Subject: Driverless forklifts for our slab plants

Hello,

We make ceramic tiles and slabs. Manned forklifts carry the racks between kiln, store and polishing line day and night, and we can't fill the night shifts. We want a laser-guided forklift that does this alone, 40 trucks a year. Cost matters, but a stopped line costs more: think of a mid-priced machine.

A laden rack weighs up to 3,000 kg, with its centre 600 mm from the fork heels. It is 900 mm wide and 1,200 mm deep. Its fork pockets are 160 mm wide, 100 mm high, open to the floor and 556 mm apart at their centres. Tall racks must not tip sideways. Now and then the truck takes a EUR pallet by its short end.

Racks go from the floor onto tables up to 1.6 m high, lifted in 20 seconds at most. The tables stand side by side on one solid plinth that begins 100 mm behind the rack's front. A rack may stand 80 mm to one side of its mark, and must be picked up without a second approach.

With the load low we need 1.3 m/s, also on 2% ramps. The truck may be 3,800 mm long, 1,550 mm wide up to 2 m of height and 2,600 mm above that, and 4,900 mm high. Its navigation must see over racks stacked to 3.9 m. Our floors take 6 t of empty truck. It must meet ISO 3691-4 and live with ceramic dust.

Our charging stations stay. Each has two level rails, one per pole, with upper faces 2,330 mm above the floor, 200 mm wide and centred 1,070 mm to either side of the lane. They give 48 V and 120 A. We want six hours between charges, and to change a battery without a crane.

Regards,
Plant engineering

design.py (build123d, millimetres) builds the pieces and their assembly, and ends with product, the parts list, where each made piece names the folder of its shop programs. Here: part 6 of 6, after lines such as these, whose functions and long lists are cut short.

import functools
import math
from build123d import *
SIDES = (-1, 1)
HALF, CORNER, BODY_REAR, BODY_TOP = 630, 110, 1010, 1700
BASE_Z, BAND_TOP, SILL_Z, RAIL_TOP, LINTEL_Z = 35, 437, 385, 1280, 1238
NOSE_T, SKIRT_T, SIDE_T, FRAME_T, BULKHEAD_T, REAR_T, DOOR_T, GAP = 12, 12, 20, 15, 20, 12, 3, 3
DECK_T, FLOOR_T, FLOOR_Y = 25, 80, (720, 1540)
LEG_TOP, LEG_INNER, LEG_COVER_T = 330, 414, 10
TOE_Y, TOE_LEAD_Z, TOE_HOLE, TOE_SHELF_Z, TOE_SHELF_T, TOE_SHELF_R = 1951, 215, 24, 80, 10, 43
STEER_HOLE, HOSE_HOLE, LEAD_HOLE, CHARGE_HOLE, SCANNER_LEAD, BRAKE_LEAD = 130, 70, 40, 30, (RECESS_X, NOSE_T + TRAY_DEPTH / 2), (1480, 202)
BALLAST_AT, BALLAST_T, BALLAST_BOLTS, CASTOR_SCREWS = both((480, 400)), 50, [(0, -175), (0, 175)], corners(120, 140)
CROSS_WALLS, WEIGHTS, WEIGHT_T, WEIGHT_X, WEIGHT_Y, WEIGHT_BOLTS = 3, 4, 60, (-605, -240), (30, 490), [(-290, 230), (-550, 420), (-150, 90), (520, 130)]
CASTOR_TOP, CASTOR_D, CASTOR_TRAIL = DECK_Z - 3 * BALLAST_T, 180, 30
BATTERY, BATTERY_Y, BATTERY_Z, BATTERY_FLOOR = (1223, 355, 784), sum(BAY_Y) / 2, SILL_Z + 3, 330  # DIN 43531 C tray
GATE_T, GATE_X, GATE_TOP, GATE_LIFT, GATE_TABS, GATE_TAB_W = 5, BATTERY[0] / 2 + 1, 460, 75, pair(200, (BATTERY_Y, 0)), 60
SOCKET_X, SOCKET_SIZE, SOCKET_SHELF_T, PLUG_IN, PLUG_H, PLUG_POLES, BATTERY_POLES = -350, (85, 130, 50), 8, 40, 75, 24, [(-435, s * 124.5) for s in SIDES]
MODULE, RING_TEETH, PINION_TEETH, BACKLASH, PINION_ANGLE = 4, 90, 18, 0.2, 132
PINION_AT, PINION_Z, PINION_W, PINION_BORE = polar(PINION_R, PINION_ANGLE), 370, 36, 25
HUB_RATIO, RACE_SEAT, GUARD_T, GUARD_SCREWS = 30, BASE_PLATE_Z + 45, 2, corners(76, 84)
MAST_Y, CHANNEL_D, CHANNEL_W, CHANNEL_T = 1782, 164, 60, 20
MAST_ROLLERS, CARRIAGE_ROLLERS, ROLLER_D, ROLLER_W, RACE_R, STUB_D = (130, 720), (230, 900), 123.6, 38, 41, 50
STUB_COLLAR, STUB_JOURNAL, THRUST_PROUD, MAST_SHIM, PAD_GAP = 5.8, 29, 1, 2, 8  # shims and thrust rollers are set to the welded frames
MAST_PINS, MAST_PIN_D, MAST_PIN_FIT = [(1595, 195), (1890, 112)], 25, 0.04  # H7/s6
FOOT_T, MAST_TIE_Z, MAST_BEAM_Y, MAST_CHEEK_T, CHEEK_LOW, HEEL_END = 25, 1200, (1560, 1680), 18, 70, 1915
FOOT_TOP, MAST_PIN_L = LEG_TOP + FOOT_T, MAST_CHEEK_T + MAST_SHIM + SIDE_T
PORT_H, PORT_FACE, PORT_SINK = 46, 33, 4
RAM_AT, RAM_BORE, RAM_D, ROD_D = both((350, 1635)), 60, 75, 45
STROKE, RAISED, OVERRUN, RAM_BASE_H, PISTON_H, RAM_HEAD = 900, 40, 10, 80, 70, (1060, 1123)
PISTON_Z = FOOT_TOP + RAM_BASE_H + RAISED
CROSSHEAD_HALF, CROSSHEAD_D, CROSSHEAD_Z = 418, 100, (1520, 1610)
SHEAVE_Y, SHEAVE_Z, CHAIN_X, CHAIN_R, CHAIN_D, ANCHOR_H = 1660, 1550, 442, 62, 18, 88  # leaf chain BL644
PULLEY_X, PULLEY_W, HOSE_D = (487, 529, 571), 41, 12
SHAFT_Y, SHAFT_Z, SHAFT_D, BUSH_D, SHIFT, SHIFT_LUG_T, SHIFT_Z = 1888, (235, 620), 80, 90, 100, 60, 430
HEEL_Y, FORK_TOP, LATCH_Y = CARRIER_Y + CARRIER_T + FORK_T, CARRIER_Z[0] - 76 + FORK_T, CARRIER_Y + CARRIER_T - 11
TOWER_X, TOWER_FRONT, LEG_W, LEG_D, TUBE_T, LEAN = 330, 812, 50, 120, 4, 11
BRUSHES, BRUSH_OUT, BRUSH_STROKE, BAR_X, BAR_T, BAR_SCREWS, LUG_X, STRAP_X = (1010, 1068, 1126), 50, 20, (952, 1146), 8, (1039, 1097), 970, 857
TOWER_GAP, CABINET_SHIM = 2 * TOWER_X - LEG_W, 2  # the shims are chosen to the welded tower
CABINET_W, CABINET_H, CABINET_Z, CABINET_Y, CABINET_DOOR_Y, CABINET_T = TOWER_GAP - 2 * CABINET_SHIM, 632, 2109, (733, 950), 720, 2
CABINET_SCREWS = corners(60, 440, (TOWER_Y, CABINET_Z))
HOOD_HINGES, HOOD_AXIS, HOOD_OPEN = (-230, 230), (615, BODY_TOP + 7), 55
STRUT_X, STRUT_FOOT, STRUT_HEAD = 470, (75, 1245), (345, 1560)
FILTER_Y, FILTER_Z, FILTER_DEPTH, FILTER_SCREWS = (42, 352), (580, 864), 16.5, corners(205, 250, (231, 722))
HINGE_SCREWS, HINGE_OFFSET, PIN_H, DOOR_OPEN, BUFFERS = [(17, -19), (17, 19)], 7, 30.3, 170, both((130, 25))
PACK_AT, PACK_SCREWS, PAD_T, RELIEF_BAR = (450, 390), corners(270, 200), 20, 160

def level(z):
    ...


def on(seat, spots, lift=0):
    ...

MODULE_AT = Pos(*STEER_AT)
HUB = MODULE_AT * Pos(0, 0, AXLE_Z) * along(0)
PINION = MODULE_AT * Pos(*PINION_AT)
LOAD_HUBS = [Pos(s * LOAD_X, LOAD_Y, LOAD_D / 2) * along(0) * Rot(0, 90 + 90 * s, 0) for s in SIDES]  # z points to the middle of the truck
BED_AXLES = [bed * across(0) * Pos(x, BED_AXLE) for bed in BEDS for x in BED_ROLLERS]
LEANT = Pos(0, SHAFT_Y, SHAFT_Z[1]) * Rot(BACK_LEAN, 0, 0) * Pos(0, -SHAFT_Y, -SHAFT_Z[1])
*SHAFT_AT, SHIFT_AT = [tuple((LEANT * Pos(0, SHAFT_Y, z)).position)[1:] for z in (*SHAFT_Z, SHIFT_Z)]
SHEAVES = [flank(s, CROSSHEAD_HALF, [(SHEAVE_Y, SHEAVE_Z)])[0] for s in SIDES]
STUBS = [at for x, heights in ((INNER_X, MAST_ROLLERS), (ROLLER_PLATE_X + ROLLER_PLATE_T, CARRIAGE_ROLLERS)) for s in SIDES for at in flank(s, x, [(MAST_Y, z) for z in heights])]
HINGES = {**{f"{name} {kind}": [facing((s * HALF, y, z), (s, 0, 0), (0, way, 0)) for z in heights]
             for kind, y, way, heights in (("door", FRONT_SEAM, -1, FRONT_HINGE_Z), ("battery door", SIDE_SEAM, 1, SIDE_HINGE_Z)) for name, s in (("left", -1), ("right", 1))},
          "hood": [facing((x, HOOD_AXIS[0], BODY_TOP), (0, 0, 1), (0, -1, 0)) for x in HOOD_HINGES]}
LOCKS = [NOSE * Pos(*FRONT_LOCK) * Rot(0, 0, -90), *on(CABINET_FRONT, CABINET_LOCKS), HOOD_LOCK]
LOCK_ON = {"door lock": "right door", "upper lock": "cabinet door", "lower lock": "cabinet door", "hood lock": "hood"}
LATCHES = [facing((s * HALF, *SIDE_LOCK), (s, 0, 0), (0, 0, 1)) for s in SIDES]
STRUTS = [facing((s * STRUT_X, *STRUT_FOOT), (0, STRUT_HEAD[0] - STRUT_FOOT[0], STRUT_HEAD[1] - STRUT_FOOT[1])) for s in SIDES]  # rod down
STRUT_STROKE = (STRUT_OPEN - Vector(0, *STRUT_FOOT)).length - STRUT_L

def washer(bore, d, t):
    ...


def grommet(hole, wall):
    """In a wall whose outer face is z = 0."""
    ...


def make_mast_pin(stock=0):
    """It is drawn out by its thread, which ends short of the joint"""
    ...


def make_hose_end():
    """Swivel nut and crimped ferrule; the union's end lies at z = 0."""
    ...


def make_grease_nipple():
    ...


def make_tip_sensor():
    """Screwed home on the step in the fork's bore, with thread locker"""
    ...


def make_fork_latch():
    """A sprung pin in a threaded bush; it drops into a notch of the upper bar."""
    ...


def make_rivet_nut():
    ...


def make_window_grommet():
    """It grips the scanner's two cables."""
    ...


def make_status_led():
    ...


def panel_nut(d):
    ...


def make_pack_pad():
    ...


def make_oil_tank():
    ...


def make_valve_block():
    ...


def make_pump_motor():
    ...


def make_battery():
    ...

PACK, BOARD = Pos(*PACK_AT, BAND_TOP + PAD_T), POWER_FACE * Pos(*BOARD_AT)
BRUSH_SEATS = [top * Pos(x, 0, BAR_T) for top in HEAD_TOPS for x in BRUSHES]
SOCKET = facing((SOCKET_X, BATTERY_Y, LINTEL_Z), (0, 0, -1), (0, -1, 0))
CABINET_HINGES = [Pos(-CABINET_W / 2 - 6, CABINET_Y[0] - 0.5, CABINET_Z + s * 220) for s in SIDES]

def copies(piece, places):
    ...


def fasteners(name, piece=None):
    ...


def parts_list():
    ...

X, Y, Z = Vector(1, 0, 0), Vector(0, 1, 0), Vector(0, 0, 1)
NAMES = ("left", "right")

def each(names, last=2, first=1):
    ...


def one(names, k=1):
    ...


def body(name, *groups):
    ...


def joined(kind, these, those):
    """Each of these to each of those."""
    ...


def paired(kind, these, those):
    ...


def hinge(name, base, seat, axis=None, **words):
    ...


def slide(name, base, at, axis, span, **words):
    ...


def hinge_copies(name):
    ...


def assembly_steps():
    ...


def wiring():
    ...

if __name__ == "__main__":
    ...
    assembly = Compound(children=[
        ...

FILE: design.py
        *copies(make_pack_pad(), on(PACK, PACK_SCREWS, -PAD_T)),  # Pack pad
        PACK * make_oil_tank(),  # Oil tank-1
        PACK * make_valve_block(),  # Valve block-1
        PACK * make_pump_motor(),  # Pump motor-1
        Pos(0, BATTERY_Y, BATTERY_Z) * make_battery(),  # Battery-1
        *fasteners("Panel nut", panel_nut(22)),  # Panel nut
        *fasteners("Wide washer", washer(6.4, 18, 1.6)),  # Wide washer
        *fasteners("End washer", washer(9, 34, 3)),  # End washer
        *fasteners("Steering grommet", grommet(STEER_HOLE, DECK_T)),  # Steering grommet
        *fasteners("Hose grommet", grommet(HOSE_HOLE, DECK_T)),  # Hose grommet
        *fasteners("Lead grommet", grommet(LEAD_HOLE, DECK_T)),  # Lead grommet
        *fasteners("Charge grommet", grommet(CHARGE_HOLE, FRAME_T)),  # Charge grommet
        *fasteners("Top grommet", grommet(LEAD_HOLE, FRAME_T)),  # Top grommet
        *fasteners("Sheet grommet", grommet(24, CABINET_T)),  # Sheet grommet
        *fasteners("Trunk grommet", grommet(LEAD_HOLE, CABINET_T)),  # Trunk grommet
        *fasteners("Tube grommet", grommet(24, LEG_W)),  # Tube grommet
        *fasteners("Horn grommet", grommet(16, LEG_W + CABINET_SHIM + CABINET_T)),  # Horn grommet
        *fasteners("Wall grommet", grommet(CHARGE_HOLE, SIDE_T)),  # Wall grommet
        *fasteners("Fork latch", make_fork_latch()),  # Fork latch
        *fasteners("Mast pin", make_mast_pin()),  # Mast pin
        *fasteners("Tip sensor", make_tip_sensor()),  # Tip sensor
        *fasteners("Status LED", make_status_led()),  # Status LED
        *fasteners("Hose end", make_hose_end()),  # Hose end
        *fasteners("Toe grommet", grommet(TOE_HOLE, LEG_COVER_T)),  # Toe grommet
        *fasteners("Pin washer", washer(3.2, 9, 0.8)),  # Pin washer
        *fasteners("Grease nipple", make_grease_nipple()),  # Grease nipple
        *fasteners("Rivet nut", make_rivet_nut()),  # Rivet nut
        *fasteners("Filter spacer", washer(4.5, 8, FILTER_DEPTH - 1.5)),  # Filter spacer
        *fasteners("Hinge washer", washer(5.3, 15, 1.2)),  # Hinge washer
        *fasteners("Window grommet", make_window_grommet()),  # Window grommet
        *fasteners("Lock nut", panel_nut(20)),  # Lock nut
        *fasteners("Button screw M4x8"),  # Button screw M4x8
        *fasteners("Button screw M4x10"),  # Button screw M4x10
        *fasteners("Button screw M4x12"),  # Button screw M4x12
        *fasteners("Button screw M4x25"),  # Button screw M4x25
        *fasteners("Button screw M5x10"),  # Button screw M5x10
        *fasteners("Button screw M5x16"),  # Button screw M5x16
        *fasteners("Button screw M6x12"),  # Button screw M6x12
        *fasteners("Button screw M6x16"),  # Button screw M6x16
        *fasteners("Button screw M8x16"),  # Button screw M8x16
        *fasteners("Button screw M8x20"),  # Button screw M8x20
        *fasteners("Button screw M8x30"),  # Button screw M8x30
        *fasteners("Button screw M10x20"),  # Button screw M10x20
        *fasteners("Cap screw M3x6"),  # Cap screw M3x6
        *fasteners("Cap screw M5x10"),  # Cap screw M5x10
        *fasteners("Cap screw M5x12"),  # Cap screw M5x12
        *fasteners("Cap screw M5x16"),  # Cap screw M5x16
        *fasteners("Cap screw M5x25"),  # Cap screw M5x25
        *fasteners("Cap screw M6x20"),  # Cap screw M6x20
        *fasteners("Cap screw M6x30"),  # Cap screw M6x30
        *fasteners("Cap screw M6x35"),  # Cap screw M6x35
        *fasteners("Cap screw M6x50"),  # Cap screw M6x50
        *fasteners("Cap screw M8x10"),  # Cap screw M8x10
        *fasteners("Cap screw M8x25"),  # Cap screw M8x25
        *fasteners("Cap screw M8x100"),  # Cap screw M8x100
        *fasteners("Cap screw M10x40"),  # Cap screw M10x40
        *fasteners("Cap screw M10x45"),  # Cap screw M10x45
        *fasteners("Cap screw M10x50"),  # Cap screw M10x50
        *fasteners("Cap screw M10x70"),  # Cap screw M10x70
        *fasteners("Cap screw M12x30"),  # Cap screw M12x30
        *fasteners("Cap screw M12x40"),  # Cap screw M12x40
        *fasteners("Cap screw M12x45"),  # Cap screw M12x45
        *fasteners("Cap screw M12x50"),  # Cap screw M12x50
        *fasteners("Cap screw M16x35"),  # Cap screw M16x35
        *fasteners("Cap screw M16x45"),  # Cap screw M16x45
        *fasteners("Cap screw M16x120"),  # Cap screw M16x120
        *fasteners("Cap screw M16x160"),  # Cap screw M16x160
        *fasteners("Cap screw M16x260"),  # Cap screw M16x260
        *fasteners("Cap screw M20x40"),  # Cap screw M20x40
        *fasteners("Cap screw M20x200"),  # Cap screw M20x200
        *fasteners("Nut M4"),  # Nut M4
        *fasteners("Nut M5"),  # Nut M5
        *fasteners("Nut M6"),  # Nut M6
        *fasteners("Nut M8"),  # Nut M8
        *fasteners("Nut M16"),  # Nut M16
        *fasteners("Nut M20"),  # Nut M20
        *fasteners("Sunk screw M8x20"),  # Sunk screw M8x20
        *fasteners("Sunk screw M12x40"),  # Sunk screw M12x40
        *fasteners("Tapping screw 4.2x16"),  # Tapping screw 4.2x16
    ])

    sides = list(enumerate(zip(NAMES, SIDES), 1))
    hinge_pin = lambda name: HINGES[name][0] * level(HINGE_OFFSET)
    door_axis = lambda name: -Plane(HINGES[name][0]).y_dir
    reeved = {"left sheave": -1, "right sheave": 1, **{f"hose pulley {k}": -1 for k in (1, 2, 3)}}
    lifted = lambda z: {"inner mast": z, **{name: way * math.degrees(z / CHAIN_R) for name, way in reeved.items()}}
    product = {
        "name": "Laser-guided forklift",
        "yearly": 40,
        "pieces": parts_list(),
        "bodies": {
            "frame": one("Floor"),
            **body("steering", one("Slewing race, Base plate, Cable guard, Reducer housing, Hub bearing outer, Traction stator, Brake magnet, Steering gearmotor, Wheel cheek, Brake cheek"), each("Dowel, Cheek dowel")),
            **body("drive wheel", one("Reducer carrier, Drive rim, Drive tyre, Hub bearing inner")),
            **body("traction rotor", one("Traction rotor, Motor key, Reducer sun, Brake key, Brake disc")),
            **body("steering pinion", one("Steering shaft, Steering key, Steering pinion")),

            **body("inner mast", one("Crosshead, Inner tie, Pulley axle"), each("Crosshead pad, Pin cap, Switch magnet, Inner upright, Mast ear, Sheave pin, Sheave bearing inner, Piston rod, Carriage stop"), each("Roller stub, Roller race", 4)),
            **body("carriage", one("Carriage tie, Hose lug, Hose tab, Chain lug, Shift barrel, Shift encoder"), each("Roller plate, Guide shaft"), each("Shaft cap", 4), each("Roller stub, Roller race", 8, 5),
                   each("Chain anchor", 4, 3), each("Hose fitting", 4, 3), one("Cable gland", 2)),
            **body("fork carrier", one("Fork carrier, Upper bar, Lower bar, Rod lug, Shift rod, Load sensor, Sensor splitter"), each("Fork, Arm plate, Arm tube, Nut strip"), each("Shift lug, Shift bush", 4),
                   each("Shaft wiper", 8)),
            **body("hood", one("Hood, Switch plate, Display, Signal lamp, Cradle, Handle"), one("Lock housing", 4), each("Strut bracket, Stop button"), each("Push button, Selector", 3),
                   hinge_copies("hood")[1], ["Strut pin-2", "Strut pin-4"]),
            **body("cabinet door", one("Cabinet door, Pilot lamp"), each("Hinge socket, Vent"), each("Lock housing", 3, 2)),
            **{name: copies for k, lock in enumerate(LOCK_ON, 1) for name, copies in body(lock, one("Lock spindle, Lock tongue", k)).items()},
            **{f"{name.lower()} {k}": one(name, k) for name, count in (("Hose pulley", 3), ("Mast roller", 8), ("Battery roller", 6), ("Brush", 6)) for k in range(1, count + 1)},
            **{name.lower(): one(name) for name in ("Battery", "Battery gate", "Battery plug")},
            **{name: copies for k, (side, s) in sides for name, copies in {
                **body(f"{side} load wheel", one("Load hub, Load tyre, Wheel brake rotor", k), each("Load bearing outer", 2 * k, 2 * k - 1)),
                f"{side} castor": one("Castor fork", k),
                f"{side} castor wheel": one("Castor wheel", k),
                f"{side} sheave": one("Sheave, Sheave bearing outer", k),
                **body(f"{side} latch", one("Latch spindle", k), one("Lock tongue", k + 4)),
                f"{side} strut": one("Strut tube", k),
                f"{side} strut rod": one("Strut rod", k),
                **body(f"{side} door", one(f"{side.title()} door"), one("Fan, Fan hood, Intake box, Intake mat, Filter cover, Filter mat, Warning plate", k), hinge_copies(f"{side} door")[1], one("Lock housing" if s > 0 else "Door lap")),
                **body(f"{side} battery door", one("Battery door, Latch housing", k), hinge_copies(f"{side} battery door")[1]),
            }.items()},
        },
        "joins": [
            # MIG fillet welds. Those round the battery, behind the doors, outside the mast cheeks and round the arm tubes lie in chamfers and are dressed flush; the chamfers aren't drawn
            *joined("weld", one("Floor, Nose, Battery floor, Rear bulkhead") + each("Cross wall", CROSS_WALLS), each("Side plate")),
            *joined("weld", one("Floor"), one("Rear bulkhead, Well wall") + each("Cross wall", CROSS_WALLS) + each("Outrigger wall")),
            *paired("weld", each("Battery guide") + one("Scanner arm"), one("Front bulkhead, Rear bulkhead, Well wall")),
            ["Battery gate-2", "Battery floor-1", "rests"],
            *joined("weld", one("Battery floor"), one("Cross wall", CROSS_WALLS) + one("Rear bulkhead")),
            *joined("weld", one("Well cover, Well wall, Rear bulkhead"), each("Outrigger wall")),
            *paired("weld", each("Outrigger cover") * 3, each("Outrigger wall, Side plate, Toe shelf")),
            *paired("weld", each("Side frame"), each("Side plate")),
            *joined("weld", one("Deck, Front bulkhead, Rear bulkhead, Top rail"), each("Side frame")),
            *joined("weld", one("Nose"), one("Deck, Bumper shelf, Door stop")),
            *joined("weld", one("Front bulkhead"), one("Deck, Socket shelf")), *joined("weld", one("Top rail"), each("Strut lug")),
            *joined("weld", one("Front bulkhead, Rear bulkhead"), one("Top plate") + each("Tower gusset")),
            *joined("weld", one("Top plate"), each("Tower gusset, Cowl lug")),
            ["Bumper rail-1", "Bumper shelf-1", "weld"],
            *joined("weld", one("Mast foot, Mast tie"), each("Outer upright")),
            *paired("weld", each("Mast cheek, Mast heel, Tie gusset"), each("Outer upright") * 3),
            *joined("weld", one("Mast foot"), each("Mast cheek") + one("Hose bracket")),
            *joined("weld", one("Mast tie"), each("Tie gusset")),
            *joined("weld", one("Inner tie"), each("Inner upright")),
            *paired("weld", each("Mast ear, Crosshead pad"), each("Inner upright") * 2),
            *joined("weld", one("Crosshead"), each("Crosshead pad")), *joined("press", each("Sheave pin"), one("Crosshead")),
            *paired("weld", each("Roller stub", 8), [c for c in each("Inner upright, Roller plate") for _ in SIDES]),
            *joined("weld", one("Carriage tie"), each("Roller plate")),
            *paired("weld", one("Hose lug, Chain lug"), each("Roller plate")), ["Hose tab-1", "Hose lug-1", "weld"],
            *joined("weld", one("Fork carrier"), one("Upper bar, Lower bar, Rod lug") + each("Arm tube")),
            *paired("weld", each("Shift lug", 4), one("Lower bar, Upper bar") * 2),
            *paired("weld", each("Tower foot, Upper leg, Side arm"), each("Lower leg") * 3),
            *joined("weld", one("Crossbar"), each("Lower leg") + one("Middle upright")),
            *joined("weld", one("Tower cap"), each("Upper leg") + one("Middle upright, Post")),
            ["Post plate-1", "Post-1", "weld"], ["Door lap-1", "Left door-1", "weld"], ["Hood keeper-1", "Top rail-1", "weld"],
            *joined("weld", one("Cabinet"), each("Hinge pin, Cabinet keeper")),
            *joined("weld", one("Cabinet door"), each("Hinge socket")),
            # A rivet nut bulges behind the wall when it is set; it is drawn straight
            *paired("crimp", each("Rivet nut", 9), [c for c in each("Lower leg") for _ in CABINET_SCREWS] + one("Lower leg")),
            *joined("press", each("Dowel"), one("Wheel cheek")), *joined("press", each("Cheek dowel"), one("Brake cheek")),
            *paired("press", each("Mast pin", 4), [c for c in each("Outrigger wall") for _ in MAST_PINS]), *paired("press", each("Mast pin", 4), [c for k in (1, 2) for c in one("Mast cheek, Mast heel", k)]),
            *paired("snap", one("Front contact edge") + each("Side contact edge"), one("Front carrier rail") + each("Side carrier rail")),
            *paired("clamp", each("Head strap"), each("Collector head")),
            *paired("press", each("Roller race", 8), each("Roller stub", 8)),
            *paired("press", each("Shift bush", 4) + each("Shaft wiper", 8), each("Shift lug", 4) * 3),
            *paired("press", one("Drive tyre, Hub bearing inner, Hub bearing outer"), one("Drive rim, Reducer carrier, Brake cheek")),
            *joined("glue", one("Inner tie"), each("Switch magnet")),
            *paired("press", each("Load tyre, Sheave bearing outer, Sheave bearing inner"), each("Load hub, Sheave, Sheave pin")),
            *paired("press", each("Load bearing outer", 4), [c for c in each("Load hub") for _ in SIDES]),
            *paired("press", each("Axle plate", 4), [c for c in each("Load axle") for _ in SIDES]),
            *joined("glue", one("Nose"), one("Rating plate, Legend plate")),
            *paired("glue", each("Warning plate"), one("Left door, Right door")),
            *joined("glue", one("Hood"), each("Strut bracket")),
        ],
        "joints": [
            hinge("steering", "frame", MODULE_AT * level(PINION_Z), range=[-90, 90]),
            hinge("drive wheel", "steering", HUB),
            hinge("traction rotor", "steering", HUB),
            hinge("steering pinion", "steering", PINION * level(PINION_Z)),
            slide("inner mast", "frame", (0, MAST_Y, MAST_TIE_Z), Z, (-RAISED, STROKE - RAISED)),
            slide("carriage", "inner mast", (0, MAST_Y, SHIFT_Z), Z, (-RAISED, STROKE - RAISED + OVERRUN)),
            slide("fork carrier", "carriage", (0, *SHIFT_AT), X, (-SHIFT, SHIFT)),
            *[hinge(f"mast roller {k}", "inner mast" if k <= 4 else "carriage", at * level(STUB_COLLAR + ROLLER_W / 2)) for k, at in enumerate(STUBS, 1)],
            *[hinge(f"battery roller {k}", "frame", at) for k, at in enumerate(BED_AXLES, 1)],
            *[slide(f"brush {k}", "frame", at.position, Z, (0, BRUSH_STROKE)) for k, at in enumerate(BRUSH_SEATS, 1)],
            slide("battery gate", "frame", (-GATE_X, BATTERY_Y, SILL_Z), Z, (0, GATE_LIFT), loose=True, after={"left battery door": DOOR_OPEN}),
            slide("battery", "frame", (0, BATTERY_Y, BATTERY_Z), -X, (-1, 2 * HALF), comes_out=True, after={"battery plug": PLUG_IN + 5, "left battery door": DOOR_OPEN}),
            slide("battery plug", "battery", SOCKET.position, -X, (0, PLUG_IN + 5), comes_out=True, after={"left battery door": DOOR_OPEN}),
            *[hinge(f"hose pulley {k}", "inner mast", SHEAVES[0] * level(x - CROSSHEAD_HALF)) for k, x in enumerate(PULLEY_X, 1)],
            hinge("hood", "frame", hinge_pin("hood"), -X, range=[0, HOOD_OPEN], holds_by=one("Strut tube, Strut rod"), after={"hood lock": 90}),
            *[joint for k, (side, s) in sides for joint in (
                hinge(f"{side} load wheel", "frame", LOAD_HUBS[k - 1], X, holds_by=one("Wheel brake rotor, Wheel brake magnet", k)),
                hinge(f"{side} castor", "frame", Pos(*BALLAST_AT[k - 1], CASTOR_TOP)),
                hinge(f"{side} castor wheel", f"{side} castor", Pos(*BALLAST_AT[k - 1]) * Pos(0, CASTOR_TRAIL, CASTOR_D / 2), X),
                hinge(f"{side} sheave", "inner mast", SHEAVES[k - 1]),
                hinge(f"{side} door", "frame", hinge_pin(f"{side} door"), door_axis(f"{side} door"), range=[0, DOOR_OPEN], holds_by="hand",
                      after={"door lock": 90, **({"right door": 90} if s < 0 else {})}),
                hinge(f"{side} battery door", "frame", hinge_pin(f"{side} battery door"), door_axis(f"{side} battery door"), range=[0, DOOR_OPEN], holds_by="hand", after={f"{side} latch": 90}),
                hinge(f"{side} latch", f"{side} battery door", LATCHES[k - 1], range=[0, 90], holds_by=one("Latch spindle, Latch housing", k)),
                hinge(f"{side} strut rod", "frame", STRUTS[k - 1], X),
                slide(f"{side} strut", f"{side} strut rod", STRUTS[k - 1].position, Plane(STRUTS[k - 1]).z_dir, (0, STRUT_STROKE)))],
            hinge("cabinet door", "frame", CABINET_HINGES[0], -Z, range=[0, 185], holds_by="hand", after={"upper lock": 90, "lower lock": 90}),
            *[hinge(lock, door, LOCKS[k], range=[0, 90], holds_by=one("Lock spindle, Lock housing", k + 1)) for k, (lock, door) in enumerate(LOCK_ON.items())],
        ],
        "loops": [{"between": [f"{side} strut", "hood"], "at": [s * STRUT_X, *STRUT_HEAD], "axis": list(X)} for _, (side, s) in sides],
        "couples": [
            {"follows": "traction rotor", "drive": "drive wheel", "ratio": HUB_RATIO, "between": one("Reducer sun, Reducer carrier"), "unit": True},
            {"follows": "steering pinion", "drive": "steering", "ratio": RING_TEETH / PINION_TEETH, "between": one("Steering pinion, Slewing ring")},
            {"follows": "carriage", "drive": "inner mast", "ratio": 1, "cable": True},
        ],
        "stops": [
            {"joint": "inner mast", "at": -RAISED, "between": one("Piston rod, Ram barrel")},
            {"joint": "inner mast", "at": STROKE - RAISED, "between": one("Piston rod, Ram barrel")},
            {"joint": "carriage", "at": STROKE - RAISED + OVERRUN, "between": ["Mast roller-6", "Carriage stop-1"]},
            {"joint": "battery", "at": -1, "between": ["Battery-1", "Battery gate-2"]},
            *[{"joint": f"brush {k}", "at": at, "between": one("Brush, Brush holder", k)} for k in range(1, 7) for at in (0, BRUSH_STROKE)],
            *[{"joint": "fork carrier", "at": s * SHIFT, "between": one("Shift rod, Shift barrel")} for s in SIDES],
        ],
        "rolls": {"along": list(Y), "driven_by": "drive wheel",
                  "wheels": [["drive wheel", "Drive tyre-1"], *[w for k, (side, _) in sides for w in ([f"{side} load wheel", f"Load tyre-{k}"], [f"{side} castor wheel", f"Castor wheel-{k}"])]]},
        # All three wheels have spring brakes. The load wheels' 2 x 650 N m alone hold back 10% of the laden weight, ISO 6292; the drive's 40 N m x 30 stays under its reducer's 1400 N m.
        # Together they give 0.19 g; up to 300 of lift the laden nose stays down to 0.26 g. Higher, where it would lift at 0.14 g, the height switch is open: the speed is held to 0.3 m/s,
        # the drive's brake alone stops the truck (0.06 g, in 0.5 s), and the load wheels' follow at 0.8 s. If the supply fails they still come last, as their coils run down through plain diodes.
        # Traction 24.8 N m x 30, steering 2.4 N m x 50 x 5, less their losses; the cylinders at 140 bar, and at the relief valve's setting.
        "drives": [
            {"joint": "drive wheel", "by": one("Traction stator, Traction rotor"), "rated": 700, "peak": 1400, "speed": 500, "brake": True},
            {"joint": "steering", "by": one("Steering gearmotor, Steering shaft"), "rated": 540, "peak": 1100, "speed": 60},
            {"joint": "inner mast", "by": one("Ram barrel, Piston rod"), "rated": 79000, "peak": 90000, "speed": 50},
            {"joint": "fork carrier", "by": one("Shift barrel, Shift rod"), "rated": 29000, "peak": 33000, "speed": 40},
        ],
        "tools": [{"on": "Fork-1", "at": list((LEANT * Pos(0, HEEL_Y + 600, FORK_TOP)).position), "payload_kg": 3000}],
        "carries": [{"on": each("Fork"), "newtons": 29400}],  # the arms above the forks only steady the load

        # 48 V, battery, 250 A: plug and socket, fuse holder and main contactor feed the fuse block: traction controller 200 A on 50 mm2, pump controller 160 A on 35 mm2, steering controller 50 A on 10 mm2.
        # 48 V, battery, 12 A: the converter, ahead of the contactor, through 16 A. All returns meet on the minus bar.
        # 48 V, charger, 120 A: the two collector bars, one pole each, on 50 mm2 through the charge contactor and 160 A. It closes only while both fans turn; they blow over the cells and out at the rear.
        # 48 V, battery, 6 A: the precharge unit, ahead of the contactor, through 10 A. It feeds the three controllers' key-switch inputs, and bridges the main contactor with 10 ohm;
        # that closes only once the controllers report their links within 2 V of the battery, after about 1.5 s, and so makes 170 A at most.
        # 24 V, converter, 20 A: the distributor fuses each field module with 4 A, display, output module and the standby battery's charger with 1 A, the safety relay with 12 A and the junction box with 10 A;
        # that feeds the cabinet distributor, which fuses the safety controller with 4 A, and computer, switch, radio and navigation scanner with 3 A each. The safety controller feeds the four safety scanners, horn, lamp and hand control.
        # 24 V, safety relay, 8.2 A: the interface board, which switches three brakes, the lift and shift valves and both contactors, each on its own contact of the output module. The pump controller drives the lowering valve.
        # 24 V, standby battery, 4.6 A for half an hour: while both nose buttons are held, or its latch is set for towing, the release relay lays the three brakes on it, past converter, controllers and board, and holds the torque off.
        # A scanner stops the truck on the motor's monitored ramp; torque goes off and the brakes fall at standstill, and the contactor stays in. Stop buttons, contact edges or a missed ramp take the torque off at once and
        # drop contactor, precharge, valves and brakes through the output module; the safety relay cuts the board's rail 1 s later in any case. Its contacts and the main contactor's are read back.
        # Fans, switches, precharge unit, shift encoder and the tip, load and pressure sensors end on the field modules, the other encoders on their controllers. Lowering stops when the pressure shows slack chains.
        # The harness is tied to the plates every 200 mm and on both sides of each hinge; the ties aren't drawn
        "cables": wiring(),
        # Every screw and nut is set with thread locker; those of the mast and the drive module are of class 10.9.
        "order": assembly_steps(),
        "show": [
            {"move": lifted(-RAISED), "seconds": 0.5},
            {"move": {"drive wheel": -300}, "seconds": 1.2},
            {"move": lifted(700), "seconds": 1.5},
            {"move": {"fork carrier": 80}, "seconds": 0.6},
            {"move": {"fork carrier": 0, **lifted(100)}, "seconds": 1.2},
            {"move": {"drive wheel": 0}, "seconds": 1.2},
            {"move": {"steering": 70}, "seconds": 0.8},
        ],
        "spec": {"grams": 5500000, "volts": 48, "loads": [{"in": barrel, "bar": RELIEF_BAR} for barrel in each("Ram barrel")],
                 "flows": [{"of": "oil", "bar": RELIEF_BAR, "in": [x, y - RAM_D / 2 - 28, FOOT_TOP + PORT_H], "out": [x, y, PISTON_Z - 10], "bore": 8} for x, y in RAM_AT]},
    }
